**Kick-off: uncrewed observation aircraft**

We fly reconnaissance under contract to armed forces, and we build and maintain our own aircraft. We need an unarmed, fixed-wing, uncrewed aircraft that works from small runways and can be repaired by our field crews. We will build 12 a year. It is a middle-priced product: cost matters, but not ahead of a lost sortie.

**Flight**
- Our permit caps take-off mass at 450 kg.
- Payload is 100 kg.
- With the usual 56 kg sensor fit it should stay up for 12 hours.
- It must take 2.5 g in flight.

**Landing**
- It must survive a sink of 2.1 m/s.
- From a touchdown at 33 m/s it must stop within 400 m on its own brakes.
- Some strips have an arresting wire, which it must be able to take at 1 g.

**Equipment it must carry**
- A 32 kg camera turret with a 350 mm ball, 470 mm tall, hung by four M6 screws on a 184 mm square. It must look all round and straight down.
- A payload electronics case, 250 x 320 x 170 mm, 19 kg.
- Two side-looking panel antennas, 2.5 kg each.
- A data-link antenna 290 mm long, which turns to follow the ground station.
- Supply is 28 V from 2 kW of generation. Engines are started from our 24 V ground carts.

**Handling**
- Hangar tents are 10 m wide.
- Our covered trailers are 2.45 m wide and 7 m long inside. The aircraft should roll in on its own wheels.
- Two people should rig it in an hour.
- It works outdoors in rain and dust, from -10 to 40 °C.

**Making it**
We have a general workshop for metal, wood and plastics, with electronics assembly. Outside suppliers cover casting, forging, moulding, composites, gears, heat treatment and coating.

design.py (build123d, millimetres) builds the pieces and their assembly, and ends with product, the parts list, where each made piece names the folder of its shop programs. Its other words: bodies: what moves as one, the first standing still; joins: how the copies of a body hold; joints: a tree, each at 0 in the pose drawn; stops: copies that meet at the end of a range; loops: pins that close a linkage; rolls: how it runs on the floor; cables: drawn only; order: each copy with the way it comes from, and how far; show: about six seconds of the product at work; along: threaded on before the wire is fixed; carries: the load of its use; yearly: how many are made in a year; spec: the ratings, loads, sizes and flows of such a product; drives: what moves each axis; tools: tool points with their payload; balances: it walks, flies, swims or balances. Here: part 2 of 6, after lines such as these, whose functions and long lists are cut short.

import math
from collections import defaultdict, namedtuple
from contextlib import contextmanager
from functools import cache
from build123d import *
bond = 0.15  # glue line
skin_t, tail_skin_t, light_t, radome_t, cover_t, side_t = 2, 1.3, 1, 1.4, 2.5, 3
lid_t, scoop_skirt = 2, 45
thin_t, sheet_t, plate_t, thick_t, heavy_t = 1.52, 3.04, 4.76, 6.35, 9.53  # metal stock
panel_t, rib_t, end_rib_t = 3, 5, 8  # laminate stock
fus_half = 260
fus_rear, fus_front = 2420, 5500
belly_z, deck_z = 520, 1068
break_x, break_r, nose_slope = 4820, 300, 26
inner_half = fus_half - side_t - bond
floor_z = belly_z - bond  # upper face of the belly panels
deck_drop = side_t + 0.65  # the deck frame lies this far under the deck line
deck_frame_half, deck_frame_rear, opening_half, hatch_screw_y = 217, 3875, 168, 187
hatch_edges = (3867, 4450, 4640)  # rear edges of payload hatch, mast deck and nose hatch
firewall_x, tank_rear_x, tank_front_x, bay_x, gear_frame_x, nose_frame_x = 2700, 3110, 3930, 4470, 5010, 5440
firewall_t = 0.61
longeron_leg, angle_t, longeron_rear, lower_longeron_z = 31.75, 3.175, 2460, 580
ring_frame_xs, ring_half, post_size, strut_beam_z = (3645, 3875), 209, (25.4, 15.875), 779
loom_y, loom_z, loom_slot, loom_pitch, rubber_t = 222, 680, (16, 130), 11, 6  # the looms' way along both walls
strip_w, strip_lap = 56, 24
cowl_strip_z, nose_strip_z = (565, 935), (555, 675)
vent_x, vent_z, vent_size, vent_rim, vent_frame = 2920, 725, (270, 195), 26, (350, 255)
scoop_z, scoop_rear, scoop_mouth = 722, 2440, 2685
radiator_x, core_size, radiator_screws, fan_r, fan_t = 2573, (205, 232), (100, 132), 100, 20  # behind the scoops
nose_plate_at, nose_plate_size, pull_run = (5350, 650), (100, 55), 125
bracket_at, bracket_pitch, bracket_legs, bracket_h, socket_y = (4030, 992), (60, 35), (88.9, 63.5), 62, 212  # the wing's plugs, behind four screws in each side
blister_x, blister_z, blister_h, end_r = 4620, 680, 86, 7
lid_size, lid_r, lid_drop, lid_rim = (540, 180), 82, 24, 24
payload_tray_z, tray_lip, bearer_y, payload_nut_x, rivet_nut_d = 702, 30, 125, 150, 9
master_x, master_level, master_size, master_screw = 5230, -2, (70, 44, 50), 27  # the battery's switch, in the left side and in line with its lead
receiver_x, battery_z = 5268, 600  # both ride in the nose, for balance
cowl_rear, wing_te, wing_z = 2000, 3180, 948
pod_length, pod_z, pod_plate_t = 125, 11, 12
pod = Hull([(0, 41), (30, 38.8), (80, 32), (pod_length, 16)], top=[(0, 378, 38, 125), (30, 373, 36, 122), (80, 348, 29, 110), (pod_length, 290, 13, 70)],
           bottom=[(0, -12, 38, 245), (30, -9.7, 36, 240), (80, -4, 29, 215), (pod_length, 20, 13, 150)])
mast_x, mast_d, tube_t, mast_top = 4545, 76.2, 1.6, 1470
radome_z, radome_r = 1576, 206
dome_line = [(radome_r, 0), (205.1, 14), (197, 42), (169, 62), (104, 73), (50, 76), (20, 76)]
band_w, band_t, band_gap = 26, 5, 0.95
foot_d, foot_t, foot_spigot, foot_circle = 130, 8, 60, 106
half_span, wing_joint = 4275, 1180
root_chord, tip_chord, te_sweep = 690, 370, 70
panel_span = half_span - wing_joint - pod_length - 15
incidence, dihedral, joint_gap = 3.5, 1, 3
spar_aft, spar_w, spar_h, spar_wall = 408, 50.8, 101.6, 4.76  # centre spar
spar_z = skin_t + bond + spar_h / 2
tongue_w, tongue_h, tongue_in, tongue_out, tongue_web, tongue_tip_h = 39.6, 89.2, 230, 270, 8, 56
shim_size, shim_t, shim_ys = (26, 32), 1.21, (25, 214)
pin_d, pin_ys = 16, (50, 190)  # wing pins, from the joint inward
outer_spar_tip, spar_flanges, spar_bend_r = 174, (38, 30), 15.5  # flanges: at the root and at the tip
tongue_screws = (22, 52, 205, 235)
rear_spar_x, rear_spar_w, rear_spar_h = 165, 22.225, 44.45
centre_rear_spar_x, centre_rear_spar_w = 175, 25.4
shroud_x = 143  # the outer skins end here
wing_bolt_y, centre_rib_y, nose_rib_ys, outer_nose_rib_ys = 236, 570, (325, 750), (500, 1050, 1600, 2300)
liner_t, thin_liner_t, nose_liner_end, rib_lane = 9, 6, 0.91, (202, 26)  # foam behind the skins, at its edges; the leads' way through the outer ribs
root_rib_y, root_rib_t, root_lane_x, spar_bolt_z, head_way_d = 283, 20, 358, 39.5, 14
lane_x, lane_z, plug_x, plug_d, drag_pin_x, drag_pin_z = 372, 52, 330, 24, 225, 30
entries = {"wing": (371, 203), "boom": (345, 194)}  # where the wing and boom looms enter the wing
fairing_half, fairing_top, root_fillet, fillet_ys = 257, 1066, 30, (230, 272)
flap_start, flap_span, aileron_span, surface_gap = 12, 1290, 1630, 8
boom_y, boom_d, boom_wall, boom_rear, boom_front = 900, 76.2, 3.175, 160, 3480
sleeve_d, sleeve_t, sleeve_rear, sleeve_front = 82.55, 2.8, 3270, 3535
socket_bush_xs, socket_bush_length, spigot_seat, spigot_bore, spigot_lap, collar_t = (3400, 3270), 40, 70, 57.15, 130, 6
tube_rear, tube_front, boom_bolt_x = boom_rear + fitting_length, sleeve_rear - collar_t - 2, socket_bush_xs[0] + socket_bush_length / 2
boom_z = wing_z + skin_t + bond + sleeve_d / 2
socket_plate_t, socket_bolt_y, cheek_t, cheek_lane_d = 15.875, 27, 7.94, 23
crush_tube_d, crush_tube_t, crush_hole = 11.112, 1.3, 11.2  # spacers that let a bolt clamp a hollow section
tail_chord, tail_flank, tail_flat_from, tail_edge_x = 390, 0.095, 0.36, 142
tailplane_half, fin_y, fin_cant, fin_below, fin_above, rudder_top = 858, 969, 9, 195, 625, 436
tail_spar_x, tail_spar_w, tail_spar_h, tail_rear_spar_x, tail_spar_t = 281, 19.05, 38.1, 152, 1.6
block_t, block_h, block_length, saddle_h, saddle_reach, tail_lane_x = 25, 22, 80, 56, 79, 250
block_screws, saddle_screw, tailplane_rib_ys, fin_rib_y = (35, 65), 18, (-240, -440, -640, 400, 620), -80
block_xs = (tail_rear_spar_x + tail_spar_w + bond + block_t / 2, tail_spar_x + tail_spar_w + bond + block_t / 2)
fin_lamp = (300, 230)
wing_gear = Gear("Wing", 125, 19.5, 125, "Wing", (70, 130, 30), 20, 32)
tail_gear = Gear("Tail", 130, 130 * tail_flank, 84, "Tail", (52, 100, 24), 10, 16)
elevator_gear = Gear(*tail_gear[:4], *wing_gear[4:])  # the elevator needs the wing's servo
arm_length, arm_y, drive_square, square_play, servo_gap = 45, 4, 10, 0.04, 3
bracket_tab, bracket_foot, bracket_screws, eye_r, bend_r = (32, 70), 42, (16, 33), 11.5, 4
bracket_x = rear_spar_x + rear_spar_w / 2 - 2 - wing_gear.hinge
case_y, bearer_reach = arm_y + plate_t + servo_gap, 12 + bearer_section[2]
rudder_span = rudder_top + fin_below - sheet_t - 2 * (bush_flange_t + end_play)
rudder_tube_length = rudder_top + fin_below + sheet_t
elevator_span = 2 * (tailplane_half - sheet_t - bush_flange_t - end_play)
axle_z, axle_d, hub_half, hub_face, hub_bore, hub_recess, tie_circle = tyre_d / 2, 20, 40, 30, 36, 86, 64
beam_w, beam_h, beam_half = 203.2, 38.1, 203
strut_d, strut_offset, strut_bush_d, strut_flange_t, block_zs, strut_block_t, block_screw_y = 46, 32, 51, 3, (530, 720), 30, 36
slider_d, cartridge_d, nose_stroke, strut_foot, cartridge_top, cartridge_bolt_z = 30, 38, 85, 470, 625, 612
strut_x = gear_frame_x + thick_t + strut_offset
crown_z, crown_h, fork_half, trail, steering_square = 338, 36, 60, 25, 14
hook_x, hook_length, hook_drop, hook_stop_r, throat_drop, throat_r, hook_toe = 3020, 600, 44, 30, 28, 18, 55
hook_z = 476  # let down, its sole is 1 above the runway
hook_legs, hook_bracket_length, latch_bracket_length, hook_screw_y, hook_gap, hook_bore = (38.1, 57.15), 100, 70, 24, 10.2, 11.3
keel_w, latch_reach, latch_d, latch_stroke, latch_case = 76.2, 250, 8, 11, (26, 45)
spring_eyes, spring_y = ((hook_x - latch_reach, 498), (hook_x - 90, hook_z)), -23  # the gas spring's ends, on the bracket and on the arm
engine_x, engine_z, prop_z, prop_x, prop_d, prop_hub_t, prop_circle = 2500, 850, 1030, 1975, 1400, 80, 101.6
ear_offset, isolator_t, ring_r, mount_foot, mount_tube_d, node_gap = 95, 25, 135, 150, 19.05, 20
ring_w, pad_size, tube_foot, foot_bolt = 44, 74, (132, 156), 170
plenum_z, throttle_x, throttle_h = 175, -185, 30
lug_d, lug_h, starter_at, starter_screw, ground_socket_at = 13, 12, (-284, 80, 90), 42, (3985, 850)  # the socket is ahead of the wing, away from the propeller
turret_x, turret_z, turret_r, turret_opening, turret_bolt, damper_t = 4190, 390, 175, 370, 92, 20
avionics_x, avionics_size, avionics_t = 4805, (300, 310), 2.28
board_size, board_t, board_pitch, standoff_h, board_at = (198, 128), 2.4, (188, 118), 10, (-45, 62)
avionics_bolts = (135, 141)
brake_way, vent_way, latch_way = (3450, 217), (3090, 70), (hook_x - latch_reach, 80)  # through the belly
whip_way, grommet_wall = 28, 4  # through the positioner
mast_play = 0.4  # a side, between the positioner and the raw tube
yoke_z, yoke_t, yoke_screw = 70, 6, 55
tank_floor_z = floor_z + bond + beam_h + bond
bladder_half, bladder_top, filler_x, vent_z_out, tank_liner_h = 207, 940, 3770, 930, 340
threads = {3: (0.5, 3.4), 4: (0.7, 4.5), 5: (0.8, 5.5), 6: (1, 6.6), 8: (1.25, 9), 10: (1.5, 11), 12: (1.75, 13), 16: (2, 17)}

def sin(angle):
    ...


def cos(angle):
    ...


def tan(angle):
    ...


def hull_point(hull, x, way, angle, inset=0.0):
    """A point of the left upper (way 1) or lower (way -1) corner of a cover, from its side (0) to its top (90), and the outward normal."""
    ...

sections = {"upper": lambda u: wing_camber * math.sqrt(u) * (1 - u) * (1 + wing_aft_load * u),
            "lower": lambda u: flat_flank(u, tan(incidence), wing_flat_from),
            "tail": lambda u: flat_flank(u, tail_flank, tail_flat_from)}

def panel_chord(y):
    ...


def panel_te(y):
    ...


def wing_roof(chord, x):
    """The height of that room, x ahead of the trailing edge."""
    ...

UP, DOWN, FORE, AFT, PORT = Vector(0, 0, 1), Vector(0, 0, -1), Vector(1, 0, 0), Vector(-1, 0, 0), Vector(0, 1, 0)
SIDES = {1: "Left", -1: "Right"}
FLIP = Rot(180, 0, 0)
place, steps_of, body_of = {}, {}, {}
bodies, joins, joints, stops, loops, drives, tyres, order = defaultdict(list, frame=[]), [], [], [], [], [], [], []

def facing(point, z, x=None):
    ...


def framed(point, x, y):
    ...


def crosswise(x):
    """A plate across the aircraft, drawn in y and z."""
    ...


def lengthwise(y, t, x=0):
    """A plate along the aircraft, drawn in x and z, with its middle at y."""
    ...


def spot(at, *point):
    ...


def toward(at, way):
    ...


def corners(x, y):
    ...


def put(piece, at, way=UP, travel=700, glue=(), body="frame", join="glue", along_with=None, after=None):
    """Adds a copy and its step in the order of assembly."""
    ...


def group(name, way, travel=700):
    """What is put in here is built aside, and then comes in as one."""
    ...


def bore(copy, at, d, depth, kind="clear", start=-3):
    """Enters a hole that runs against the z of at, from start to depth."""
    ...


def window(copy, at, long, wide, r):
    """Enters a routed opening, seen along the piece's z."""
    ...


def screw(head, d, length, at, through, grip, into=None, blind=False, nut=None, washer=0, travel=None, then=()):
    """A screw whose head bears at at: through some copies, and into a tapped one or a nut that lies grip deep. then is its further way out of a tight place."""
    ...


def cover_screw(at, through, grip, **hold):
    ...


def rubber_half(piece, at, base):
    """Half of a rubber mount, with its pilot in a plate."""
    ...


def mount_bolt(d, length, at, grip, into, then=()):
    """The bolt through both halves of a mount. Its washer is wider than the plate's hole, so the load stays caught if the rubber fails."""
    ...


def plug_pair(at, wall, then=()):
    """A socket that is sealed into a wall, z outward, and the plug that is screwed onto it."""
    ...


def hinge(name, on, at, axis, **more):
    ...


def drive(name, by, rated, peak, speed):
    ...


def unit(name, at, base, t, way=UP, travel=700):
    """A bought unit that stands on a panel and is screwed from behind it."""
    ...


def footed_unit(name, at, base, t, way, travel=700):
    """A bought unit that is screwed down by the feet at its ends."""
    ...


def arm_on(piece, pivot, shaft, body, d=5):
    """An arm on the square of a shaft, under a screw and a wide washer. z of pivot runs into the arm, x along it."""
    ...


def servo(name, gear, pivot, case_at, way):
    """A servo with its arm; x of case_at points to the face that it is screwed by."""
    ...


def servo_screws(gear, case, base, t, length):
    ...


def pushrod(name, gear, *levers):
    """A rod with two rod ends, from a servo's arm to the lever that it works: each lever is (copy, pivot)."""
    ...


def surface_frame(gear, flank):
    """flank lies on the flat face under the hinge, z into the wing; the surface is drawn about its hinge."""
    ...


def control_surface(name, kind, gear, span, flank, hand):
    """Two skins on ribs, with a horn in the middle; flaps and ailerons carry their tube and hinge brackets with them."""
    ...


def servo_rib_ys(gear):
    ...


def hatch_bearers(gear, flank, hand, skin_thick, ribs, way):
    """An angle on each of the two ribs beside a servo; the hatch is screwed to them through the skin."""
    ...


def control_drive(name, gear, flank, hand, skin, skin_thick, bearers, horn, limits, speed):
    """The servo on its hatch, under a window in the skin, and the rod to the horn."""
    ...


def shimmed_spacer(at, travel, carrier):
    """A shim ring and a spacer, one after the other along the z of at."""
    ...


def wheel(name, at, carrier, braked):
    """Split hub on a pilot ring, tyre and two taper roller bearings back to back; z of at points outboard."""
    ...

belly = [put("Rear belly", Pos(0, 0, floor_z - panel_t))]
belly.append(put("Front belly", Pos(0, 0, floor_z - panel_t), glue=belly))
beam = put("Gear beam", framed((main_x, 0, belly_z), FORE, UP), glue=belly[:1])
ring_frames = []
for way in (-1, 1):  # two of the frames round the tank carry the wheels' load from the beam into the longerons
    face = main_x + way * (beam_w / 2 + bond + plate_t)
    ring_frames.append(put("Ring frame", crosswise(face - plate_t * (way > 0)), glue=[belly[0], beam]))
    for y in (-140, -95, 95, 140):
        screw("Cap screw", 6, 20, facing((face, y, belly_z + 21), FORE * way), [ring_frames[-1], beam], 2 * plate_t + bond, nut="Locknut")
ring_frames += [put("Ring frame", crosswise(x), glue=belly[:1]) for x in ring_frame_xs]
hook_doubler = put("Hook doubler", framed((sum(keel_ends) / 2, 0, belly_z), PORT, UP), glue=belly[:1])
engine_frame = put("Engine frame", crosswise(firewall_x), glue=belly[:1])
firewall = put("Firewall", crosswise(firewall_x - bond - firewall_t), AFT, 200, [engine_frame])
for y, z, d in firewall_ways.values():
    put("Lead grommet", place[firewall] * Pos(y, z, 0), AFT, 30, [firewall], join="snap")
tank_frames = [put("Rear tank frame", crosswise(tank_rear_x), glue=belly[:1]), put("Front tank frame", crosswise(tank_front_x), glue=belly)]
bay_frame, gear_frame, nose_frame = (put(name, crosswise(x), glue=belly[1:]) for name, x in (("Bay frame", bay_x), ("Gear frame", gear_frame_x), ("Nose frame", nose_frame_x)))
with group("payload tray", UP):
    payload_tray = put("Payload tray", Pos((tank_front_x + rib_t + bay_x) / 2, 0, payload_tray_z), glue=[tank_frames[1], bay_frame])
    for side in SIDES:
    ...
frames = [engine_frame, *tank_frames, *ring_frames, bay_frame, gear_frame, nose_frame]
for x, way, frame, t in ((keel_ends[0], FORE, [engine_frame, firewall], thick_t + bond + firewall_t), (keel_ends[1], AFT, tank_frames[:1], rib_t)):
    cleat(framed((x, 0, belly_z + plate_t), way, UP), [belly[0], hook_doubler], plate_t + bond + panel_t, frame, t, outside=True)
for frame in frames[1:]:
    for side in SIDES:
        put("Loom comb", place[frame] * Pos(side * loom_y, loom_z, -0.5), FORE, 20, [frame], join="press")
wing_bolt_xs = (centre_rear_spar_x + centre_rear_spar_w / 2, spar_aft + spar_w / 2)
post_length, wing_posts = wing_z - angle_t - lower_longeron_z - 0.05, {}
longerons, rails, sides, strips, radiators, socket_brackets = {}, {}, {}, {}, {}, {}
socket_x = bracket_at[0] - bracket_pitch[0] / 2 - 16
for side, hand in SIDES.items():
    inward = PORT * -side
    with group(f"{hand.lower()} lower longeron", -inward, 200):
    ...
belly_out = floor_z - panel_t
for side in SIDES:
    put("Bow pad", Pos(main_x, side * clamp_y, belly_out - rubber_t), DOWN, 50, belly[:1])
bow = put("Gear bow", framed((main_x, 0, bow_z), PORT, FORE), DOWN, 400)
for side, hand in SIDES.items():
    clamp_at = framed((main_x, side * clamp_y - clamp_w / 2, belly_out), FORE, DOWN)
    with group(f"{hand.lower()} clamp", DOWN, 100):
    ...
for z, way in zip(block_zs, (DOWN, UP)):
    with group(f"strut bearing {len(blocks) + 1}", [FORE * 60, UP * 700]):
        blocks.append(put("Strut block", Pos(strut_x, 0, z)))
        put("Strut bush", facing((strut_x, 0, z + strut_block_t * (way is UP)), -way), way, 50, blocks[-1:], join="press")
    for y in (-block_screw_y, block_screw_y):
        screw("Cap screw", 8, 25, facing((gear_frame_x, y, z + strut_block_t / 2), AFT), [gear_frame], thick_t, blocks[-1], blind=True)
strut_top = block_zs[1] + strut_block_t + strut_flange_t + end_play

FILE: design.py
with group("nose leg", DOWN, 500):
    strut = put("Nose strut", Pos(strut_x, 0, 0), body="steering")
    cartridge = put("Spring cartridge", place[strut], DOWN, 200, [strut], "steering")  # here and in the crown, retaining compound takes up the cross bolt's play
    slider = put("Spring slider", place[strut], body="nose spring", along_with=cartridge)
    crown = put("Fork crown", Pos(strut_x, 0, crown_z), DOWN, 100, [slider], "nose spring")
    screw("Cap screw", 8, 70, facing((strut_x + slider_d, 0, crown_z + crown_h / 2), FORE), [crown, slider], 2 * slider_d, nut="Locknut")
    fork = {}
    for side in SIDES:
        fork[side] = put("Fork plate", lengthwise(side * (fork_half + thick_t / 2), thick_t, strut_x), PORT * side, 50, body="nose spring")
        for x in (-17, 17):
            screw("Cap screw", 8, 25, facing((strut_x + x, side * (fork_half + thick_t), crown_z + crown_h / 2), PORT * side), [fork[side]], thick_t, crown, blind=True)
    at = facing((strut_x - trail, 0, axle_z), PORT, FORE)
    with group("nose wheel", DOWN, 300):
        wheel("nose wheel", at, "nose spring", False)
        nose_axle = put("Nose axle", at, PORT, 150, body="nose spring")
        for half in (at, at * FLIP):
            shimmed_spacer(half * Pos(0, 0, hub_face), 50, "nose spring")
    for side in SIDES:
        screw("Cap screw", 10, 25, facing((strut_x - trail, side * (fork_half + thick_t), axle_z), PORT * side), [fork[side]], thick_t, nose_axle, blind=True)
screw("Cap screw", 8, 60, facing((strut_x, -strut_d / 2, cartridge_bolt_z), -PORT), [strut, cartridge], strut_d, nut="Locknut")
joints.append({"name": "nose spring", "type": "slide", "on": "steering", "moves": "nose spring", "at": (strut_x, 0, strut_foot), "axis": UP, "range": [0, nose_stroke], "holds_by": [cartridge, slider]})
stops += [{"joint": "nose spring", "at": at, "between": [slider, cartridge]} for at in (0, nose_stroke)]
strut_pivot = facing((strut_x, 0, strut_top + plate_t), DOWN, FORE)
steering_arm = arm_on("Steering arm", strut_pivot, strut, "steering", 8)
set_back = strut_offset - wing_gear.case[2] / 2
pivot = Pos(-set_back, math.sqrt(wing_gear.reach ** 2 - set_back ** 2), 0) * strut_pivot
with group("steering drive", [FORE * 30, UP * 700]):
    steering_servo, output, arm = servo("steering", wing_gear, pivot, pivot * Pos(0, 0, case_y - arm_y) * Rot(0, 0, 180), UP)
servo_screws(wing_gear, steering_servo, gear_frame, thick_t, 12)
pushrod("steering", wing_gear, (arm, pivot), (steering_arm, strut_pivot))
hinge("steering", "frame", strut_pivot.position, UP, range=[-30, 30])
drive("steering", [steering_servo, output], wing_gear.rated, wing_gear.peak, 40)
strut_beam = put("Strut beam", framed((gear_frame_x - bond - beam_h / 2, 0, strut_beam_z), FORE, UP), AFT, 100, [gear_frame])
for y in (-55, 55):
    screw("Cap screw", 6, 55, facing((gear_frame_x - bond - beam_h, y, strut_beam_z), AFT), [strut_beam, gear_frame], beam_h + bond + thick_t, nut="Locknut")

# Landing hook, stowed on a solenoid's bolt. Let go, a gas spring holds it on the runway; the wire lifts it into line with the pull. It is stowed again by hand
hook_brackets, latch_brackets, latch_x = [], [], hook_x - latch_reach
for name, brackets, x, length in (("Hook bracket", hook_brackets, hook_x - hook_stop_r / 2, hook_bracket_length), ("Latch bracket", latch_brackets, latch_x, latch_bracket_length)):
    for side in SIDES:
        brackets.append(put(name, framed((x, side * hook_gap / 2, belly_out), PORT * side, DOWN), DOWN, 100))
        for along in (12 - length / 2, length / 2 - 12):
            screw("Cap screw", 6, 25, facing((x + along, side * hook_screw_y, belly_out - thick_t), DOWN), [brackets[-1], belly[0], hook_doubler], belly_z + plate_t - belly_out + thick_t, nut="Locknut")
hook_bolt_xs = (hook_x, hook_x - hook_stop_r)
with group("hook and sleeves", DOWN, 100):  # the bolts clamp the brackets on the sleeves; the hook turns on one, and stops against the other
    hook = put("Hook", facing((hook_x, -heavy_t / 2, hook_z), PORT, AFT), body="hook")
    _, hook_stop = (put("Hook sleeve", facing((x, 0, hook_z), PORT), PORT, 30) for x in hook_bolt_xs)
for x in hook_bolt_xs:
    screw("Cap screw", 8, 35, facing((x, hook_gap / 2 + thick_t, hook_z), PORT), hook_brackets[::-1], hook_gap + 2 * thick_t, nut="Locknut")
at = facing((latch_x, hook_gap / 2 + thick_t, hook_z), PORT, FORE)
latch = put("Latch solenoid", at, PORT, 40)
latch_bolt = put("Latch bolt", at, body="hook latch", along_with=latch)
for copy in (latch_brackets[0], hook):
    bore(copy, at, latch_d + 0.5, 25)
for x in (-20, 20):
    screw("Button screw", 4, 10, at * Pos(x, 0, 4), [latch], 4, latch_brackets[0])
bore(belly[0], Pos(*latch_way, floor_z), 8, 6)
eyes = [Vector(x, spring_y, z) for x, z in spring_eyes]
along = (eyes[1] - eyes[0]).normalized()
gas_spring = put("Gas spring", facing(eyes[0], along, PORT), -PORT, 30, body="gas spring")
put("Gas spring rod", facing(eyes[1], along, PORT), body="gas spring rod", along_with=gas_spring)
for name, eye, copy, face in (("Short stud", eyes[0], latch_brackets[1], hook_gap / 2 + thick_t), ("Long stud", eyes[1], hook, heavy_t / 2)):
    put(name, facing((eye.X, -face, eye.Z), -PORT), body=body_of[copy], along_with=gas_spring)
    bore(copy, facing((eye.X, -face, eye.Z), -PORT), 6, 13, "tap")
hinge("gas spring", "frame", eyes[0], PORT)
joints.append({"name": "gas spring rod", "type": "slide", "on": "gas spring", "moves": "gas spring rod", "at": eyes[1], "axis": along})
loops.append({"between": ["gas spring rod", "hook"], "at": eyes[1], "axis": PORT})
joints.append({"name": "hook latch", "type": "slide", "on": "frame", "moves": "hook latch", "at": at.position, "axis": PORT, "range": [0, latch_stroke]})
drive("hook latch", [latch, latch_bolt], 40, 60, 100)
hinge("hook", "frame", (hook_x, 0, hook_z), PORT, range=[-hook_drop, 0], after={"hook latch": latch_stroke}, holds_by=[latch_bolt, hook])
stops += [{"joint": name, "at": at, "between": pair} for name, ats, pair in (("hook", (-hook_drop, 0), [hook, hook_stop]), ("hook latch", (0, latch_stroke), [latch_bolt, latch])) for at in ats]

# Fuel, oil and supply
tank_floor = put("Tank floor", Pos((tank_rear_x + rib_t + tank_front_x) / 2, 0, tank_floor_z), [AFT * 2, UP * 700], glue=[beam, *ring_frames])
for side in SIDES:  # they keep the bladder off the ring frames' edges
    put("Tank liner", Pos(place[tank_floor].position.X, 0, tank_floor_z + panel_t + 10) * lengthwise(side * (ring_half - bond - light_t / 2), light_t), [PORT * -side * 5, UP * 700], glue=ring_frames)
bladder = put("Fuel bladder", Pos(tank_front_x, 0, tank_floor_z + panel_t))
for y, z in corners(150, 40):
    screw("Cap screw", 6, 16, facing((tank_front_x + rib_t, y, 850 + z), FORE), [tank_frames[1]], rib_t, bladder, blind=True)
on_floor = lambda x, y: Pos(x, y, floor_z)
oil_tank, fuel_pump = (unit(name, on_floor(x, y), belly[0], panel_t) for name, x, y in (("Oil tank", 2810, -105), ("Fuel pump", 3020, -125)))
bore(belly[0], on_floor(*vent_way), 8, 6)
regulator = unit("Regulator", on_floor(4565, 110) * Rot(0, 0, 90), belly[1], panel_t)
battery = footed_unit("Battery", facing((nose_frame_x + plate_t, 0, battery_z), FORE, PORT), nose_frame, plate_t, FORE, 200)
with group("nose tray", UP):
    nose_tray = put("Nose tray", Pos(receiver_x, 0, lower_longeron_z + bond), glue=[lower for _, lower in longerons.values()])

# Deck frame, and the sides with their radiators and joining strips
# The scoops ram 0.9 m3/s through the radiators at 35 m/s, which takes 38 kW at a rise of 35 K; it leaves past the silencer by the cowling's open end. The grilles air the bay ahead of the firewall
deck_frame = put("Deck frame", Pos(deck_frame_rear, 0, deck_z - deck_drop - sheet_t), glue=[tank_frames[1], bay_frame])
for side, hand in SIDES.items():
    with group(f"{hand.lower()} side", PORT * side, 300):
        sides[side] = put(f"{hand} side", Pos(), glue=[*frames, *longerons[side], *belly, deck_frame])
        for name, x, z in (("Cowling strip", fus_rear + strip_w / 2 - strip_lap, cowl_strip_z), ("Nose strip", fus_front - strip_w / 2 + strip_lap, nose_strip_z)):
            strips[name, side] = put(name, facing((x, side * (inner_half - thick_t), sum(z) / 2), PORT * side, FORE), PORT * -side, 100, [sides[side]])
        on_side = lambda x, z: facing((x, side * fus_half, z), PORT * side, FORE)
        at = on_side(radiator_x, scoop_z)
        radiators[side] = put("Radiator", at * Pos(0, 0, -side_t) * FLIP, PORT * -side, 100)
        for x, y in [*corners(*radiator_screws), *corners(0, radiator_screws[1])[:2]]:
            cover_screw(at * Pos(x, y, 0), [sides[side]], side_t, into=radiators[side], blind=True)
        at = on_side(vent_x, vent_z)
        covers = [put("Vent frame", at, PORT * side, 50), sides[side], put("Vent grille", at * Pos(0, 0, -side_t - thin_t), PORT * -side, 50)]
        long, wide = ((size + vent_rim) / 2 for size in vent_size)
        for x, y in [*corners(long, wide), *corners(long, 0)[::2]]:
            cover_screw(at * Pos(x, y, lid_t), covers, lid_t + side_t + thin_t, nut="Anchor nut")
        socket_brackets[side] = put("Socket bracket", framed((socket_x, side * inner_half, bracket_at[1]), FORE, PORT * -side), PORT * -side, 50, [sides[side]])
        for x, y in corners(bracket_pitch[0] / 2, bracket_pitch[1] / 2):
            cover_screw(on_side(*bracket_at) * Pos(x, y, 0), [sides[side], socket_brackets[side]], side_t + bond + angle_t, nut="Anchor nut")
        if side < 0:
            put("Nose plate", on_side(*nose_plate_at) * Pos(0, 0, bond), -PORT, 50, [sides[side]])
        if side > 0:
            at = facing((4700, fus_half, 870), PORT, FORE)
            stop_switch = put("Stop switch", at * Pos(0, 0, -side_t), -PORT, 100)
            bore(sides[1], at, 17, 8)
            for x in (-18, 18):
                screw("Button screw", 4, 12, at * Pos(x, 0, 0), [sides[1]], side_t, stop_switch, blind=True)
            at = on_side(*ground_socket_at)
            ground_socket = put("Ground socket", at * Pos(0, 0, -side_t), -PORT, 100)
            bore(sides[1], at, 27, 8)
            for x in (-24, 24):
                screw("Button screw", 4, 12, at * Pos(x, 0, 0), [sides[1]], side_t, ground_socket, blind=True)
            at = on_side(master_x, loom_z + loom_pitch * master_level)
            master_switch = put("Master switch", at * Pos(0, 0, -side_t), -PORT, 100)
            bore(sides[1], at, 27, 8)
            for x in (-master_screw, master_screw):
                screw("Button screw", 4, 12, at * Pos(x, 0, 0), [sides[1]], side_t, master_switch, blind=True)
    for copy in (sides[side], belly[0]):
        bore(copy, facing((brake_way[0], side * brake_way[1], belly_out), DOWN), 8, 12)

# Turret, on four dampers in the payload tray
seats = [Pos(turret_x + x, y, payload_tray_z) for x, y in corners(turret_bolt, turret_bolt)]
for seat in seats:
    rubber_half("Damper", seat * FLIP, payload_tray)
    rubber_half("Damper", seat * Pos(0, 0, sheet_t), payload_tray)
turret_base = put("Turret base", Pos(turret_x, 0, turret_z), DOWN, 500)
turret_yoke = put("Turret yoke", Pos(turret_x, 0, turret_z), body="turret pan", along_with=turret_base)
turret_ball = put("Turret ball", Pos(turret_x, 0, turret_z), body="turret tilt", along_with=turret_base)
for seat in seats:
    mount_bolt(6, 55, seat * Pos(0, 0, sheet_t + damper_t), sheet_t + 2 * damper_t, turret_base)
hinge("turret pan", "frame", (turret_x, 0, turret_z), UP)
hinge("turret tilt", "turret pan", (turret_x, 0, turret_z), -PORT, range=[-100, 10])
drive("turret pan", [turret_base, turret_yoke], 4, 8, 60)
drive("turret tilt", [turret_yoke, turret_ball], 3, 6, 60)
receiver = footed_unit("Receiver", place[nose_tray] * Pos(0, 0, plate_t), nose_tray, plate_t, UP)

# Avionics, on a damped tray
tray_at = Pos(avionics_x, 0, floor_z + damper_t)
seats = [tray_at * Pos(x, y, 0) for x, y in corners(*avionics_bolts)]
with group("avionics", UP):
    tray = put("Avionics tray", tray_at)
    computer, radio, inertial = (unit(name, tray_at * Pos(x, y, avionics_t), tray, avionics_t, UP, 100) for name, x, y in (("Flight computer", -75, -68), ("Radio", 75, -68), ("Inertial unit", 100, 68)))
    posts = [put("Board spacer", tray_at * Pos(board_at[0] + x, board_at[1] + y, avionics_t), UP, 30) for x, y in corners(board_pitch[0] / 2, board_pitch[1] / 2)]
    for post in posts:
        screw("Button screw", 3, 6, place[post] * Pos(0, 0, -avionics_t) * FLIP, [tray], avionics_t)
    board = put("Power board", tray_at * Pos(*board_at, avionics_t + standoff_h), UP, 50)
    for post in posts:
        put("Button screw M3x6", place[post] * Pos(0, 0, standoff_h + board_t), UP, 12)
    for seat in seats:
        rubber_half("Damper", seat * FLIP, tray)
        rubber_half("Damper", seat * Pos(0, 0, avionics_t), tray)
for seat in seats:
    put("Wide washer M6", seat * Pos(0, 0, avionics_t + damper_t), UP, 20)
    screw("Cap screw", 6, 60, seat * Pos(0, 0, -damper_t - panel_t) * FLIP, [belly[1]], panel_t + 2 * damper_t + avionics_t + 1.5, nut="Locknut")

# Engine, on four isolators in a welded truss
ring_x, pad_x = engine_x + isolator_t, firewall_x - bond - firewall_t - plate_t
truss_run = Vector(pad_x - ring_x - thick_t, tube_foot[0] - node_gap, tube_foot[1] - ring_r)
with group("engine mount", AFT, 400):
    ring = put("Mount ring", Pos(0, 0, engine_z) * crosswise(ring_x))
    pads = []
    for a, b in corners(1, 1):
        tubes = []
        for start, end in (((node_gap, ring_r), tube_foot), ((ring_r, node_gap), tube_foot[::-1])):
            start, end = Vector(ring_x + thick_t, a * start[0], engine_z + b * start[1]), Vector(pad_x, a * end[0], engine_z + b * end[1])
            along = (end - start).normalized()
            tubes.append(put("Mount tube", facing((start + end) / 2, along, along * along.X - FORE), along, 200, [ring], join="weld"))
        pads.append(put("Mount pad", facing((pad_x, a * mount_foot, engine_z + b * mount_foot), FORE, (0, a, 0) if a == b else (0, 0, b)), FORE, 100, tubes, join="weld"))
for pad, (y, z) in zip(pads, corners(foot_bolt, foot_bolt)):
    screw("Cap screw", 10, 25, facing((pad_x, y, engine_z + z), AFT), [pad, firewall, engine_frame], firewall_x + thick_t - pad_x, nut="Locknut")
seats = [Pos(0, y, engine_z + z) * facing((ring_x, 0, 0), FORE) for y, z in corners(ear_offset, ear_offset)]
for seat in seats:
    rubber_half("Isolator", seat * FLIP, ring)
    rubber_half("Isolator", seat * Pos(0, 0, thick_t), ring)
engine_at, prop_at = Pos(engine_x, 0, engine_z), facing((prop_x, 0, prop_z), AFT, UP)
with group("engine", AFT, 600):
    engine = put("Engine", engine_at)
    prop_shaft = put("Propeller shaft", prop_at, body="propeller", along_with=engine)
    generator = put("Generator", engine_at * facing((0, 0, 0), FORE, PORT), FORE, 100)
    for y, z in corners(54, 54):
        screw("Cap screw", 6, 20, engine_at * facing((8, y, z), FORE), [generator], 8, engine, blind=True)
    starter = put("Starter", engine_at * facing(starter_at, PORT, FORE), PORT, 100)
    for y in (-starter_screw, starter_screw):
        screw("Cap screw", 8, 20, place[starter] * Pos(0, y, 8), [starter], 8, engine, blind=True)
    silencer = put("Silencer", engine_at, DOWN, 300)
    for y in (-40, 40):
        screw("Cap screw", 8, 20, engine_at * facing((-195, y, -143), DOWN), [silencer], 8, engine, blind=True)
    throttle_at = engine_at * Pos(throttle_x, 0, plenum_z)
    lever_pivot = throttle_at * facing((0, 42, throttle_h), -PORT, (sin(40), 0, cos(40)))
    throttle_body = put("Throttle body", throttle_at, UP, 100)
    throttle_shaft = put("Throttle shaft", lever_pivot, body="throttle", along_with=throttle_body)
    for x in (-38, 38):
        screw("Cap screw", 6, 16, throttle_at * Pos(x, 0, 6), [throttle_body], 6, engine, blind=True)
    lever = arm_on("Servo arm", lever_pivot, throttle_shaft, "throttle")
    shelf_z = throttle_h - tail_gear.case[2] / 2
    pivot = Pos(tail_gear.reach, 0, 0) * lever_pivot
    with group("throttle drive", UP, 100):
        throttle_servo, output, arm = servo("throttle", tail_gear, pivot, facing(spot(pivot, 0, 0, case_y - arm_y), -PORT, DOWN), UP)
        shelf = put("Throttle shelf", throttle_at * Pos(tail_gear.reach, 0, shelf_z - sheet_t), DOWN, 50)
        servo_screws(tail_gear, throttle_servo, shelf, sheet_t, 10)
    for y in (-45, 15):
        screw("Cap screw", 6, 12, throttle_at * Pos(tail_gear.reach + 42, y, shelf_z), [shelf], sheet_t, engine, blind=True)
    pushrod("throttle", tail_gear, (arm, pivot), (lever, lever_pivot))
for seat in seats:
    mount_bolt(10, 80, seat * Pos(0, 0, thick_t + isolator_t), thick_t + 2 * isolator_t, engine, [FORE * 35, PORT * -seat.position.Y, UP * 500])
hinge("throttle", "frame", lever_pivot.position, -PORT, range=[0, 80])
drive("throttle", [throttle_servo, output], tail_gear.rated, tail_gear.peak, 90)

# Centre wing; wing_at lies at the trailing edge, on the flat underside
# The spars strain the upper skins by 0.42% at 2.5 g. Backed with rigid foam of 150 kg/m3, the widest panel buckles at 0.7%
wing_at = Pos(wing_te, 0, wing_z)
chord_at, spar_x = wing_at * Rot(0, -incidence, 0), wing_bolt_xs[1]
socket_cap_x = boom_front + joint_gap
Liner = namedtuple("Liner", "plane corners side")  # its flat underside, its corners on the skin, and its wing; 0 is the centre
liners, rear_spar_top = {}, skin_t + 2 * bond + rear_spar_h


def liner(name, side, outline, thicks=None):
    """A slab between the upper skin and a plane, which lies so far under its first three corners, or else on the rear spar."""
    tops = [Vector(x, (side or 1) * y, wing_roof(panel_chord(y), x - panel_te(y)) if side else wing_roof(root_chord, x)) for x, y in outline]
    a, b, c = [top - UP * t for top, t in zip(tops, thicks)] if thicks else [Vector(top.X, top.Y, rear_spar_top) for top in tops[:3]]
    normal = (a - b).cross(c - b)
    liners[name] = Liner(Plane(b, x_dir=a - b, z_dir=normal * math.copysign(1, normal.Z)), tops, side)
    return Location(liners[name].plane)


def centre_liner(name, side, xs, ys, t, glue):
    half = (ys[1] - ys[0]) / 2
    at = liner(name, 0, [(xs[0], half), (xs[0], -half), (xs[1], -half), (xs[1], half)], t and (t, t, t))
    return put(name, wing_at * Pos(0, side * sum(ys) / 2, 0) * at, UP, 200, glue)


with group("centre wing", toward(chord_at, UP), 500):
    centre_lower = put("Centre lower skin", chord_at)
    centre_spar = put("Centre spar", wing_at * facing((spar_x, 0, spar_z), PORT, FORE), glue=[centre_lower])
    centre_rear_spar = put("Centre rear spar", wing_at * facing((wing_bolt_xs[0], 0, skin_t + bond + rear_spar_h / 2), PORT, FORE), glue=[centre_lower])
    ribs, sleeves, socket_bushes, end_ribs, wing_sockets, boom_sockets = [], {}, {}, {}, {}, {}
    for side, hand in SIDES.items():
        # The booms twist the spar; the root ribs take that to the rear wing bolts. Bolts across the spar bear beside its flanges, at 15 N m
        root_rib = put("Root rib", wing_at * Pos(root_lane_x, 0, lane_z) * lengthwise(side * root_rib_y, root_rib_t), glue=[centre_lower])
        on_spar = lambda y, z: wing_at * facing((spar_aft + spar_w, y, spar_z + z), FORE)
        for z in (-spar_bolt_z, spar_bolt_z):
            screw("Cap screw", 10, 70, on_spar(side * root_rib_y, z), [centre_spar], spar_w + bond, root_rib, blind=True, washer=2)
        at = wing_at * facing((centre_rear_spar_x, side * root_rib_y, skin_t + bond + rear_spar_h / 2), AFT)
        bore(centre_rear_spar, at, head_way_d, angle_t + 1)  # the head goes in by the far wall, and clamps the near one to the rib
        screw("Cap screw", 8, 20, at * Pos(0, 0, angle_t - centre_rear_spar_w), [centre_rear_spar], angle_t + bond, root_rib, blind=True, travel=25 + centre_rear_spar_w)
        centre_rib = put("Centre rib", wing_at * lengthwise(side * centre_rib_y, rib_t), glue=[centre_lower, centre_spar, centre_rear_spar])
        nose_ribs = [put("Nose rib", wing_at * lengthwise(side * y, rib_t), glue=[centre_lower, centre_spar]) for y in nose_rib_ys]
        with group(f"{hand.lower()} boom socket", UP, 200):
            sleeves[side] = put("Boom sleeve", facing((sleeve_rear, side * boom_y, boom_z), FORE, UP))
            cheeks = [put("Socket cheek", wing_at * lengthwise(side * boom_y + way * (sleeve_d + cheek_t) / 2, cheek_t), PORT * way, 100, [sleeves[side]], join="weld") for way in SIDES]
            end_plate = put("Socket plate", wing_at * facing((spar_aft - bond - socket_plate_t / 2, side * boom_y, spar_z), PORT, UP), FORE, 50, cheeks, join="weld")  # TIG
            for cheek, way in zip(cheeks, SIDES):
                put("Rib grommet", place[cheek] * facing((lane_x, lane_z, cheek_t * (way < 0)), UP * way), PORT * way, 30, [cheek], join="snap")
        joins.extend([cheek, centre_lower, "glue"] for cheek in cheeks)
        spar_plate = put("Spar plate", wing_at * facing((spar_aft + spar_w + bond + socket_plate_t / 2, side * boom_y, spar_z), PORT, UP), UP, 200, [centre_spar])
        for y, z in corners(socket_bolt_y, spar_bolt_z):
            screw("Cap screw", 8, 100, on_spar(side * boom_y + y, z) * Pos(0, 0, bond + socket_plate_t), [spar_plate, centre_spar, end_plate], spar_w + 2 * (bond + socket_plate_t), nut="Anchor nut", washer=1.6)
        with group(f"{hand.lower()} socket cap", AFT, 400):
            cap = put("Socket cap", facing((socket_cap_x, side * boom_y, boom_z), FORE), glue=[sleeves[side]])
            boom_sockets[side] = put("Loom socket", place[cap] * FLIP, FORE, 50, [cap])
        socket_bushes[side] = [put("Socket bush", facing((x, side * boom_y, boom_z), FORE, hole), AFT, 300, [sleeves[side]])
                               for x, hole in zip(socket_bush_xs, (UP, PORT))]  # bonded in line, on a mandrel
        end_ribs[side] = put("Joint rib", wing_at * lengthwise(side * (wing_joint - end_rib_t / 2), end_rib_t), PORT * side, 100, [centre_lower, centre_spar])
        wing_sockets[side] = put("Loom socket", wing_at * facing((plug_x, side * wing_joint, lane_z), PORT * side), PORT * -side, 40, [end_ribs[side]])
        box_xs, socket_half, last = (centre_rear_spar_x + centre_rear_spar_w + 1, spar_aft - 2), sleeve_d / 2 + cheek_t + 1, wing_joint - end_rib_t - 1
        bay = (root_rib_y + root_rib_t / 2 + 1, boom_y - socket_half)
        ribs += [root_rib, *nose_ribs, *cheeks, end_ribs[side],
                 centre_liner("Centre spar cap", side, (centre_rear_spar_x, centre_rear_spar_x + centre_rear_spar_w), bay, None, [centre_rear_spar]),
                 centre_liner("Centre liner", side, box_xs, bay, liner_t, [centre_rib]),
                 centre_liner("Centre nose liner", side, (spar_aft + spar_w + 15, nose_liner_end * root_chord), (fillet_ys[1] + 3, last), thin_liner_t, nose_ribs),
                 centre_liner("Centre end liner", side, (shroud_x, box_xs[1]), (boom_y + socket_half, last), thin_liner_t, [])]
    centre_upper = put("Centre upper skin", chord_at, toward(chord_at, UP), 300, [centre_lower, *ribs])
loom_plugs = {}
for side in SIDES:
    for spar, spacer, x, high, wall, length in zip((centre_rear_spar, centre_spar), ("Rear spar spacer", "Spar spacer"), wing_bolt_xs, (rear_spar_h, spar_h), (angle_t, spar_wall), (65, 120)):
        at = wing_at * Pos(x, side * wing_bolt_y, skin_t + bond + high)
        put(spacer, at * Pos(0, 0, (wall - high) / 2), UP, 150)
        bore(spar, at, crush_hole, wall + 1)
        bore(spar, at * Pos(0, 0, -high) * FLIP, threads[8][1], wall + 1)
        screw("Cap screw", 8, length, at, [centre_lower, longerons[side][0]], skin_t + bond + high + angle_t + 0.05, wing_posts[side, x], blind=True)
        bore(centre_upper, at, 13.5, 0, start=-80)
    for name, way in (("wing", -1), ("boom", 1)):  # the wing's looms end in plugs under the payload hatch
        bore(centre_lower, wing_at * Pos(entries[name][0], side * entries[name][1], skin_t), 18, 8)
        loom_plugs[name, side] = plug_pair(facing((socket_x, side * socket_y, bracket_at[1] + way * 14), AFT), socket_brackets[side], [PORT * -side * 100, FORE * 100, UP * 200])
filler_at = Pos(filler_x, 0, fairing_top)  # the neck drops through the wing's nose into the top of the tank
put("Filler neck", filler_at, UP, 200)
for copy in (centre_upper, centre_lower):
    bore(copy, filler_at, 50, fairing_top - bladder_top)

# Booms, tailplane and fins. Each boom is a carbon tube, EI 100 kN m2, between two bonded ends: 700 N at its tail bends it by 65, and gives 120 MPa in its spigot and 90 at the socket's welds
boom_plugs, booms = {}, {}
for side, hand in SIDES.items():
    at = facing((tube_front, side * boom_y, boom_z), FORE, UP)
    with group(f"{hand.lower()} boom", AFT, 400):
        booms[side] = put("Boom", at)
        spigot = put("Boom spigot", at, FORE, 200, [booms[side]])
        with group(f"{hand.lower()} boom cap", FORE, 60):
            cap = put("Boom cap", facing((boom_front, side * boom_y, boom_z), AFT), glue=[spigot])
            boom_plugs[side] = put("Loom plug", place[cap] * FLIP, AFT, 60, [cap])
    at = Pos(boom_bolt_x, side * boom_y, boom_z + sleeve_d / 2)  # the bushes take the bending, this bolt only the pull
    put("Washer M8", at * Pos(0, 0, -sleeve_d) * FLIP, DOWN, 20)
    screw("Cap screw", 8, 100, at, [sleeves[side], socket_bushes[side][0], spigot], sleeve_d + 1.6, nut="Locknut", washer=1.6)
    bore(centre_lower, at, 24, sleeve_d + 6)


def tail_spars(kind, at, middle, rise=1):
    """The two spar tubes of the tailplane or a fin."""
    return [put(f"{kind} spar", at * facing((tail_spar_x + tail_spar_w / 2, middle, 0), PORT * rise, FORE)),
            put(f"{kind} rear spar", at * facing((tail_rear_spar_x + tail_spar_w / 2, middle, 0), PORT * rise, FORE), toward(at, AFT), 100)]


def tail_bush(at, y, way, rib):
    """A bush in a hinge rib, with its flange on the side of the surface."""
    put("Hinge bush", at * facing((math.hypot(tail_gear.hinge, tail_gear.nose), y, 0), PORT * way), toward(at, PORT * -way), 20, [rib], join="press")


def tail_flank_at(at, y):
    return at * Rot(0, math.degrees(math.atan(tail_flank)), 0) * Pos(tail_gear.hinge, y, 0)


def saddle_bolt(at, spar, saddle):
    """Through a saddle and the near wall of its spar; the head goes in by a wider hole in the far wall. at lies on the spar's front face, z aft."""
    bore(spar, at * Pos(0, 0, tail_spar_w), 9.5, tail_spar_t + 1)
    screw("Cap screw", 5, 35, at * Pos(0, 0, tail_spar_t), [spar, saddle], tail_spar_t + bond + block_t, nut="Locknut", travel=35 + tail_spar_w + 2)


tail_at, tail_servos, tail_blocks, tail_plugs = Pos(0, 0, boom_z), {}, {}, {}
fin_at, fin_lamps, fin_beacons = {}, {}, {}

with group("tail", AFT, 600):
    spars = tail_spars("Tailplane", tail_at, 0)
    ribs = [put("Hinge rib", tail_at * lengthwise(-8.5, sheet_t), -PORT, 1000, spars)]
    tail_bush(tail_at, -8.5 - sheet_t / 2, 1, ribs[0])
    ribs += [put("Tail rib", tail_at * lengthwise(y, rib_t), PORT * math.copysign(1, y), 1000, spars) for y in (*servo_rib_ys(elevator_gear), *tailplane_rib_ys)]
    flank = tail_flank_at(tail_at, 0)
    bearers = hatch_bearers(elevator_gear, flank, 1, tail_skin_t, ribs[1:], DOWN)
    for side in SIDES:
        tail_blocks[side] = [put("Tailplane saddle", framed((x + side * block_t / 2, side * boom_y, boom_z), PORT * -side, UP), UP, 100, [spar]) for x, spar in zip(block_xs, spars[::-1])]
        for x, spar, block in zip(block_xs, spars[::-1], tail_blocks[side]):
            for y in block_screws:
                saddle_bolt(facing((x - block_t / 2 - bond, side * (boom_y - boom_d / 2 - y), boom_z), AFT), spar, block)
        ribs.append(put("Tailplane end rib", tail_at * lengthwise(side * (tailplane_half - sheet_t / 2), sheet_t), PORT * side, 100, spars))
        tail_bush(tail_at, side * (tailplane_half - sheet_t), side, ribs[-1])
    skin = put("Tailplane lower skin", tail_at, DOWN, 200, ribs)
    put("Tailplane upper skin", tail_at, UP, 200, [skin, *ribs])
    with group("elevator", AFT, 200):
        ribs, _ = control_surface("elevator", "Elevator", tail_gear, elevator_span, flank, 1)
    put("Elevator tube", surface_frame(tail_gear, flank) * facing((0, 0, 0), PORT, FORE), PORT, 1800, ribs, "elevator")
    tail_servos["elevator"] = control_drive("elevator", elevator_gear, flank, 1, skin, tail_skin_t, bearers, ribs[0], [-20, 20], 90)
    for side, hand in SIDES.items():
        with group(f"{hand.lower()} tail fitting", PORT * side, 100):
            fitting = put("Tail fitting", facing((boom_rear, side * boom_y, boom_z), FORE, UP), glue=[booms[side]])
            put("Tail cone", place[fitting], AFT, 50, [fitting])
            for x in block_xs:
                put("Boom spacer", facing((x, side * boom_y, boom_z), PORT), PORT, 100, [fitting])
                bore(fitting, facing((x, side * boom_y + boom_d / 2, boom_z), PORT), crush_hole, boom_d + 3)
            for way in sorted({side, -1}):  # one for the fin, and on the left one for the elevator
                tail_plugs[side, way] = plug_pair(facing((tail_lane_x, side * boom_y + way * boom_d / 2, boom_z), PORT * way), fitting)
        at = fin_at[side] = facing((0, side * fin_y, boom_z), (0, side * cos(fin_cant), sin(fin_cant)), FORE)
        rise, name = -side, f"{hand.lower()} rudder"  # y of the fin runs up on the right and down on the left
        up, out, horn_y = toward(at, PORT * rise), toward(at, UP), (rudder_top - fin_below + sheet_t) / 2
        flank = tail_flank_at(at, rise * horn_y)
        with group(f"{hand.lower()} fin", PORT * side, 300):
            spars = tail_spars("Fin", at, rise * (fin_above - rib_t - bond - fin_below) / 2, rise)
            ribs = [*(put("Tail rib", at * lengthwise(rise * (horn_y + y), rib_t), up, 700, spars) for y in servo_rib_ys(tail_gear)),
                    put("Tail rib", at * lengthwise(rise * fin_rib_y, rib_t), -up, 200, spars),
                    put("Hinge rib", at * lengthwise(rise * (sheet_t / 2 - fin_below), sheet_t), -up, 100, spars),
                    put("Fin rib", at * lengthwise(rise * (rudder_top + sheet_t / 2), sheet_t), up, 300, spars),
                    put("Fin cap", at * lengthwise(rise * (fin_above - rib_t / 2), rib_t), up, 100, spars)]
            tail_bush(at, rise * (sheet_t - fin_below), -rise, ribs[3])
            tail_bush(at, rise * rudder_top, rise, ribs[4])
            bearers = hatch_bearers(tail_gear, flank, rise, tail_skin_t, ribs, DOWN)
            saddles = [put("Fin saddle", framed((x - side * block_t / 2, side * boom_y, boom_z), PORT * side, UP), PORT * -side, 100, [spar]) for x, spar in zip(block_xs, spars[::-1])]
            for x, spar, saddle in zip(block_xs, spars[::-1], saddles):
                for y in (-saddle_screw, saddle_screw):
                    saddle_bolt(at * facing((x - block_t / 2 - bond, y, 0), AFT), spar, saddle)
            inner = put(f"{hand} fin inner skin", at, -out, 200, ribs)
            outer = put(f"{hand} fin outer skin", at, out, 200, [inner, *ribs])
            for x in block_xs:
                window(inner, at * Pos(x, rise * 6, 0), block_t + 4, saddle_h + 10, 4)
            bore(inner, facing((tail_lane_x, side * (boom_y + boom_d / 2), boom_z), PORT * -side), 22, 20)
            with group(name, AFT, 200):
                moving, _ = control_surface(name, "Rudder", tail_gear, rudder_span, flank, rise)
            shaft = put("Rudder tube", surface_frame(tail_gear, flank) * facing((0, 0, 0), PORT, FORE), -up, 700, moving, name)
            put("Tube plug", place[shaft] * facing((0, 0, side * rudder_tube_length / 2), UP * side), -up, 20, [shaft], name)
            tail_servos[name] = control_drive(name, tail_gear, flank, rise, inner, tail_skin_t, bearers, moving[0], [-25, 25], 90)
            lamp_z = tail_chord * sections["tail"](1 - fin_lamp[0] / tail_chord)
            fin_lamps[side] = put("Fin lamp", at * Pos(fin_lamp[0], rise * fin_lamp[1], lamp_z + bond), out, 30, [outer])
            bore(outer, place[fin_lamps[side]], 6, 5)
            fin_beacons[side] = put("Fin lamp", at * facing((tail_lane_x, rise * (fin_above + bond), 0), PORT * rise), up, 30, ribs[-1:])
        for x, saddle, block in zip(block_xs, saddles, tail_blocks[side]):
            at = facing((x, side * (boom_y + saddle_reach), boom_z), PORT * side)
            screw("Cap screw", 8, 130, at, [saddle], saddle_reach + boom_d / 2 + 0.05, block, blind=True)
            bore(outer, at, 15, 0, start=-35)

# Outer wings: a tongue in the centre spar, two pins and a drag pin
te_angle = math.degrees(math.atan(te_sweep / panel_span))
spar_sweep = math.degrees(math.atan((spar_x + tongue_w / 2 - outer_spar_tip) / (panel_span - end_rib_t)))
panel_at, edge_of, spar_of, skin_of, wing_plugs, wing_servos, tip_lamps = {}, {}, {}, {}, {}, {}, {}
horn_ys = {"Flap": flap_start + flap_span / 2, "Aileron": flap_start + flap_span + surface_gap + aileron_span / 2}
outer_rib_ys = [horn_y + y for horn_y in horn_ys.values() for y in servo_rib_ys(wing_gear)]  # one each side of a servo, along the trailing edge
liner_ys, box_rear = (joint_gap + end_rib_t + 2, panel_span - 10), rear_spar_x + rear_spar_w


def spar_face(y):
    """Where the aft face of the outer spar lies, y out from the joint."""
    return spar_x + tongue_w / 2 + bond - (y - joint_gap - end_rib_t) * tan(spar_sweep)


def flange_tip(y):
    return spar_face(y + joint_gap) + spar_flanges[0] + (spar_flanges[1] - spar_flanges[0]) * y / panel_span


def wing_liners(side, hand):
    """Where the cap on the rear spar, the liner between the spars and the liner of the nose lie."""
    root, tip = liner_ys
    strip = lambda rear, front: [(rear(tip), tip), (rear(root), root), (front(root), root), (front(tip), tip)]
    box = strip(lambda y: panel_te(y) + box_rear + 1, lambda y: spar_face(y + joint_gap) - 2)
    clear, past = spar_x - tongue_w / 2 - 3, tongue_out + 5  # round the tongue
    box[2:3] = [(clear, root), (clear, past), (spar_face(past + 60 + joint_gap) - 2, past + 60)]
    return [liner(f"{hand} spar cap", side, strip(lambda y: panel_te(y) + rear_spar_x, lambda y: panel_te(y) + box_rear)),
            liner(f"{hand} wing liner", side, box, (liner_t - 1, liner_t, liner_t + 2)),
            liner(f"{hand} nose liner", side, strip(lambda y: flange_tip(y) + 2, lambda y: panel_te(y) + nose_liner_end * panel_chord(y)), [thin_liner_t] * 3)]


for side, hand in SIDES.items():
    out, low = PORT * side, hand.lower()
    root = wing_at * Pos(0, side * wing_joint, 0)
    at = panel_at[side] = root * Pos(0, side * (joint_gap - 0.5), 0) * Rot(side * dihedral, 0, 0)
    up, edge_at = toward(at, UP), at * Rot(0, 0, side * te_angle)
    chord = Vector(cos(incidence), 0, sin(incidence))
    skin_at = at * facing((0, 0, 0), chord.cross(Vector(-te_sweep * side, panel_span, 0)), chord)
    spar_at = root * facing((spar_face(joint_gap + end_rib_t + 1), side * (joint_gap + end_rib_t + 1), 0), (cos(spar_sweep), side * sin(spar_sweep), 0), (-sin(spar_sweep), side * cos(spar_sweep), 0))
    edge_of[side], spar_of[side], skin_of[side] = edge_at, spar_at, at.inverse() * skin_at
    flanks = {kind: edge_at * Pos(wing_gear.hinge, side * y, 0) for kind, y in horn_ys.items()}
    with group(f"{low} wing", out, 600):
        lower = put(f"{hand} wing lower skin", skin_at)
        with group(f"{low} spar", up, 300):
            spar = put(f"{hand} wing spar", spar_at)
            tongue = put("Spar tongue", root * framed((spar_x, 0, spar_z), out, FORE), AFT, 100, [spar])
            for along in tongue_screws:
                for z in (-17, 17):
                    screw("Cap screw", 8, 20, spar_at * Pos(along, side * (spar_z + z), sheet_t), [spar], sheet_t + bond, tongue, blind=along < 200)
            root_rib = put("Joint rib", root * lengthwise(side * (joint_gap + end_rib_t / 2), end_rib_t), -out, 400, [tongue])
            for y in shim_ys:  # each is dressed to the bore of its own centre spar, to 0.15 of play
                for way in (UP, DOWN):
                    put("Tongue shim", root * facing(Vector(spar_x, -side * y, spar_z) + way * (tongue_h / 2 + bond), way, out), way, 20, [tongue])
            put("Drag pin", root * facing((drag_pin_x, side * -(end_rib_t + 9), drag_pin_z), out), -out, 50, [root_rib])
            wing_plugs[side] = put("Loom plug", root * facing((plug_x, side * joint_gap, lane_z), -out), out, 50, [root_rib])
            nose_ribs = [put(f"Wing nose rib {k + 1}", at * lengthwise(side * y, rib_t, panel_te(y)), toward(at, FORE), 100, [spar]) for k, y in enumerate(outer_nose_rib_ys)]
        joins += [[copy, lower, "glue"] for copy in (spar, root_rib, *nose_ribs)]
        rear_spar = put("Wing rear spar", edge_at * framed((rear_spar_x + rear_spar_w, side * (panel_span + end_rib_t - 6) / 2, skin_t + bond + rear_spar_h / 2), UP * side, AFT), up, 300, [lower])
        ribs = [put(f"Wing rib {k + 1}", edge_at * lengthwise(side * y, rib_t), up, 300, [lower, spar, rear_spar]) for k, y in enumerate(outer_rib_ys)]
        bearers = {kind: hatch_bearers(wing_gear, flanks[kind], side, skin_t, ribs[2 * k:], UP) for k, kind in enumerate(horn_ys)}
        for name in ("Root floor liner", "Outer floor liner"):
            put(name, edge_at * Pos(0, 0, skin_t + bond + thin_liner_t * (side < 0)) * Rot(180 * (side < 0), 0, 0), up, 300, [lower])
        backing = [put(f"{hand} {name}", at * seat, up, 300, glue) for name, seat, glue in zip(("spar cap", "wing liner", "nose liner"), wing_liners(side, hand), ([rear_spar], ribs, nose_ribs))]
        upper = put(f"{hand} wing upper skin", skin_at, up, 300, [lower, root_rib, spar, *backing])
        pod_at = skin_at * facing((-te_sweep, side * (panel_span + bond), pod_z), FORE, out)
        tip_plate = put("Tip plate", pod_at * crosswise(0), out, 100, [lower, upper])
        fairing = put("Tip fairing", pod_at, toward(skin_at, out), 100)
        for angle, way in ((6, 1), (25, -1)):
            point, normal = hull_point(pod, pod_plate_t / 2, way, angle, -light_t)
            for flip in (1, -1):
                seat = pod_at * facing((point.X, flip * point.Y, point.Z), (normal.X, flip * normal.Y, normal.Z))
                cover_screw(seat * Pos(0, 0, 0.1), [fairing], light_t + 0.4, into=tip_plate, blind=True)
        tip_lamps[side] = put("Tip lamp", pod_at * facing((pod_length + light_t + bond, 0, 190), FORE, UP), out, 30, [fairing])
        bore(fairing, place[tip_lamps[side]], 6, 5)
        for kind, span, limits, speed in (("Flap", flap_span, [0, 35], 15), ("Aileron", aileron_span, [-20, 20], 90)):
            name, flank = f"{low} {kind.lower()}", flanks[kind]
            with group(name, toward(flank, (-1, 0, -0.05)), 250):
                moving, brackets = control_surface(name, kind, wing_gear, span, flank, side)
            for bracket in brackets:
                seat = skin_t + 2 * bond + angle_t
                nut_plate = put("Hinge nut plate", place[bracket] * facing((bracket_x, seat, sum(bracket_screws) / 2), PORT, FORE), toward(flank, AFT), 30, [rear_spar], after=rear_spar)
                for z in bracket_screws:
                    cover_screw(place[bracket] * facing((bracket_x, -sheet_t, z), -PORT), [bracket, lower, rear_spar], sheet_t + seat, into=nut_plate)
            wing_servos[name] = control_drive(name, wing_gear, flank, side, lower, skin_t, bearers[kind], moving[0], limits, speed)
    for y in pin_ys:
        at = root * Pos(spar_x, -side * y, spar_z + spar_h / 2)
        put("Wing pin", at, UP, 150)
        for copy in (centre_spar, tongue):
            bore(copy, at, pin_d, spar_h + 3, "ream")
        bore(centre_upper, at, 27, 0, start=-20)
        bore(centre_lower, at, 38, spar_h + 6)
        put("Wide washer M12", at * Pos(0, 0, -spar_h) * FLIP, DOWN, 30)
        put("Locknut M12", at * Pos(0, 0, -spar_h - 3) * FLIP, DOWN, 30)

# Blisters, scoops, hatches and covers
side_antennas = {}
for side in SIDES:
    out = PORT * side
    middle = facing((blister_x, side * fus_half, blister_z - lid_drop), out, FORE)
    side_antennas[side] = footed_unit("Side antenna", middle, sides[side], side_t, out, 100)
    bore(sides[side], middle, 12, 8)
    shell = put("Blister", facing((blister_x, side * (fus_half + bond), blister_z), UP, out), out, 150, [sides[side]])
    lid_at = middle * Pos(0, 0, bond + blister_h)
    lid = put("Blister lid", lid_at, out, 50)
    long, wide = lid_size[0] / 2 - lid_rim / 2, lid_size[1] / 2 - lid_rim / 2
    for x, y in [*corners(62, wide), *corners(186, wide), (long, 0), (-long, 0)]:
        cover_screw(lid_at * Pos(x, y, lid_t), [lid, shell], lid_t + cover_t, nut="Anchor nut")
    put("Scoop", facing((0, side * (fus_half + bond), scoop_z), out, FORE), out, 100, [sides[side]])
deck_top = deck_z - deck_drop + panel_t
slope_at = Pos(break_x + (deck_top - deck_z) * tan(nose_slope / 2), 0, deck_top) * Rot(0, nose_slope, 0)
hatches = [put(name, Pos(x, 0, deck_z - deck_drop + bond * (name == "Mast deck")), UP, 100, [deck_frame] * (name == "Mast deck")) for name, x in zip(("Payload hatch", "Mast deck", "Nose hatch"), hatch_edges)]
for y in (-hatch_screw_y, hatch_screw_y):
    for k in range(5):
        cover_screw(Pos(hatch_edges[0] + 28 + k * 132, y, deck_top), [hatches[0], deck_frame], panel_t + sheet_t, nut="Anchor nut")
    for at in (Pos(hatch_edges[2] + 25, y, deck_top), *(slope_at * Pos(run, y, 0) for run in (100, 255, 410, 565, 720))):
        cover_screw(at, [hatches[2], deck_frame], panel_t + sheet_t, nut="Anchor nut")
put("Hatch pull", slope_at * Pos(pull_run, 0, bond), toward(slope_at, UP), 30, hatches[2:])
aerials = [put("Satellite aerial", Pos(x, 0, deck_top + bond), UP, 30, [hatch]) for x, hatch in ((4230, hatches[0]), (4705, hatches[2]))]
for aerial, hatch in zip(aerials, hatches[::2]):
    bore(hatch, place[aerial], 10, 6)
mast_at, radome_at = Pos(mast_x, 0, deck_top + bond), Pos(mast_x, 0, radome_z)
with group("mast", UP, 200):
    mast = put("Mast", mast_at * Pos(0, 0, foot_t))
    with group("link antenna", UP, 250):
        positioner = put("Positioner", Pos(mast_x, 0, mast_top))
        bore(positioner, Pos(mast_x - whip_way, 0, mast_top + 40), 6, 115)
        yoke = put("Positioner yoke", place[positioner], body="antenna pan", along_with=positioner)
        antenna = put("Link antenna", place[positioner] * Pos(0, 0, yoke_z + yoke_t), UP, 100, body="antenna pan")
        for y in (-yoke_screw, yoke_screw):
            screw("Cap screw", 6, 16, place[positioner] * Pos(0, y, yoke_z) * FLIP, [yoke], yoke_t, antenna, blind=True)
    for k in range(3):
        cover_screw(place[positioner] * Rot(0, 0, 120 * k) * facing((mast_d / 2, 0, -15), FORE), [mast], tube_t + mast_play, into=positioner, blind=True)
    funnel = put("Radome funnel", radome_at, DOWN, 550, [mast])
    foot = put("Mast foot", mast_at, DOWN, 100, [mast])
    band = put("Radome band", radome_at * facing((0, -(radome_r - radome_t - band_gap), -band_w / 2), PORT, AFT), UP, 100, [funnel])
    dome = put("Radome dome", radome_at * Pos(0, 0, 0.3), UP, 100)
    for k in range(8):  # no metal stands in the beam
        screw("Plastic screw", 4, 8, radome_at * Rot(0, 0, 45 * k + 22.5) * facing((radome_r - 0.1, 0, 6.5), FORE), [dome], radome_t + band_gap, band)
    whip = put("Whip aerial", radome_at * Pos(0, 0, dome_line[-1][1] + 0.3 + bond), UP, 30, [dome])
    bore(dome, place[whip], 6, 5)
for k in range(6):
    screw("Cap screw", 6, 25, mast_at * Rot(0, 0, 60 * k + 30) * Pos(foot_circle / 2, 0, foot_t), [foot, hatches[1], deck_frame], foot_t + bond + panel_t + sheet_t, nut="Anchor nut")
hinge("antenna pan", "frame", (mast_x, 0, mast_top), UP)
drive("antenna pan", [positioner, yoke], 1, 2, 60)
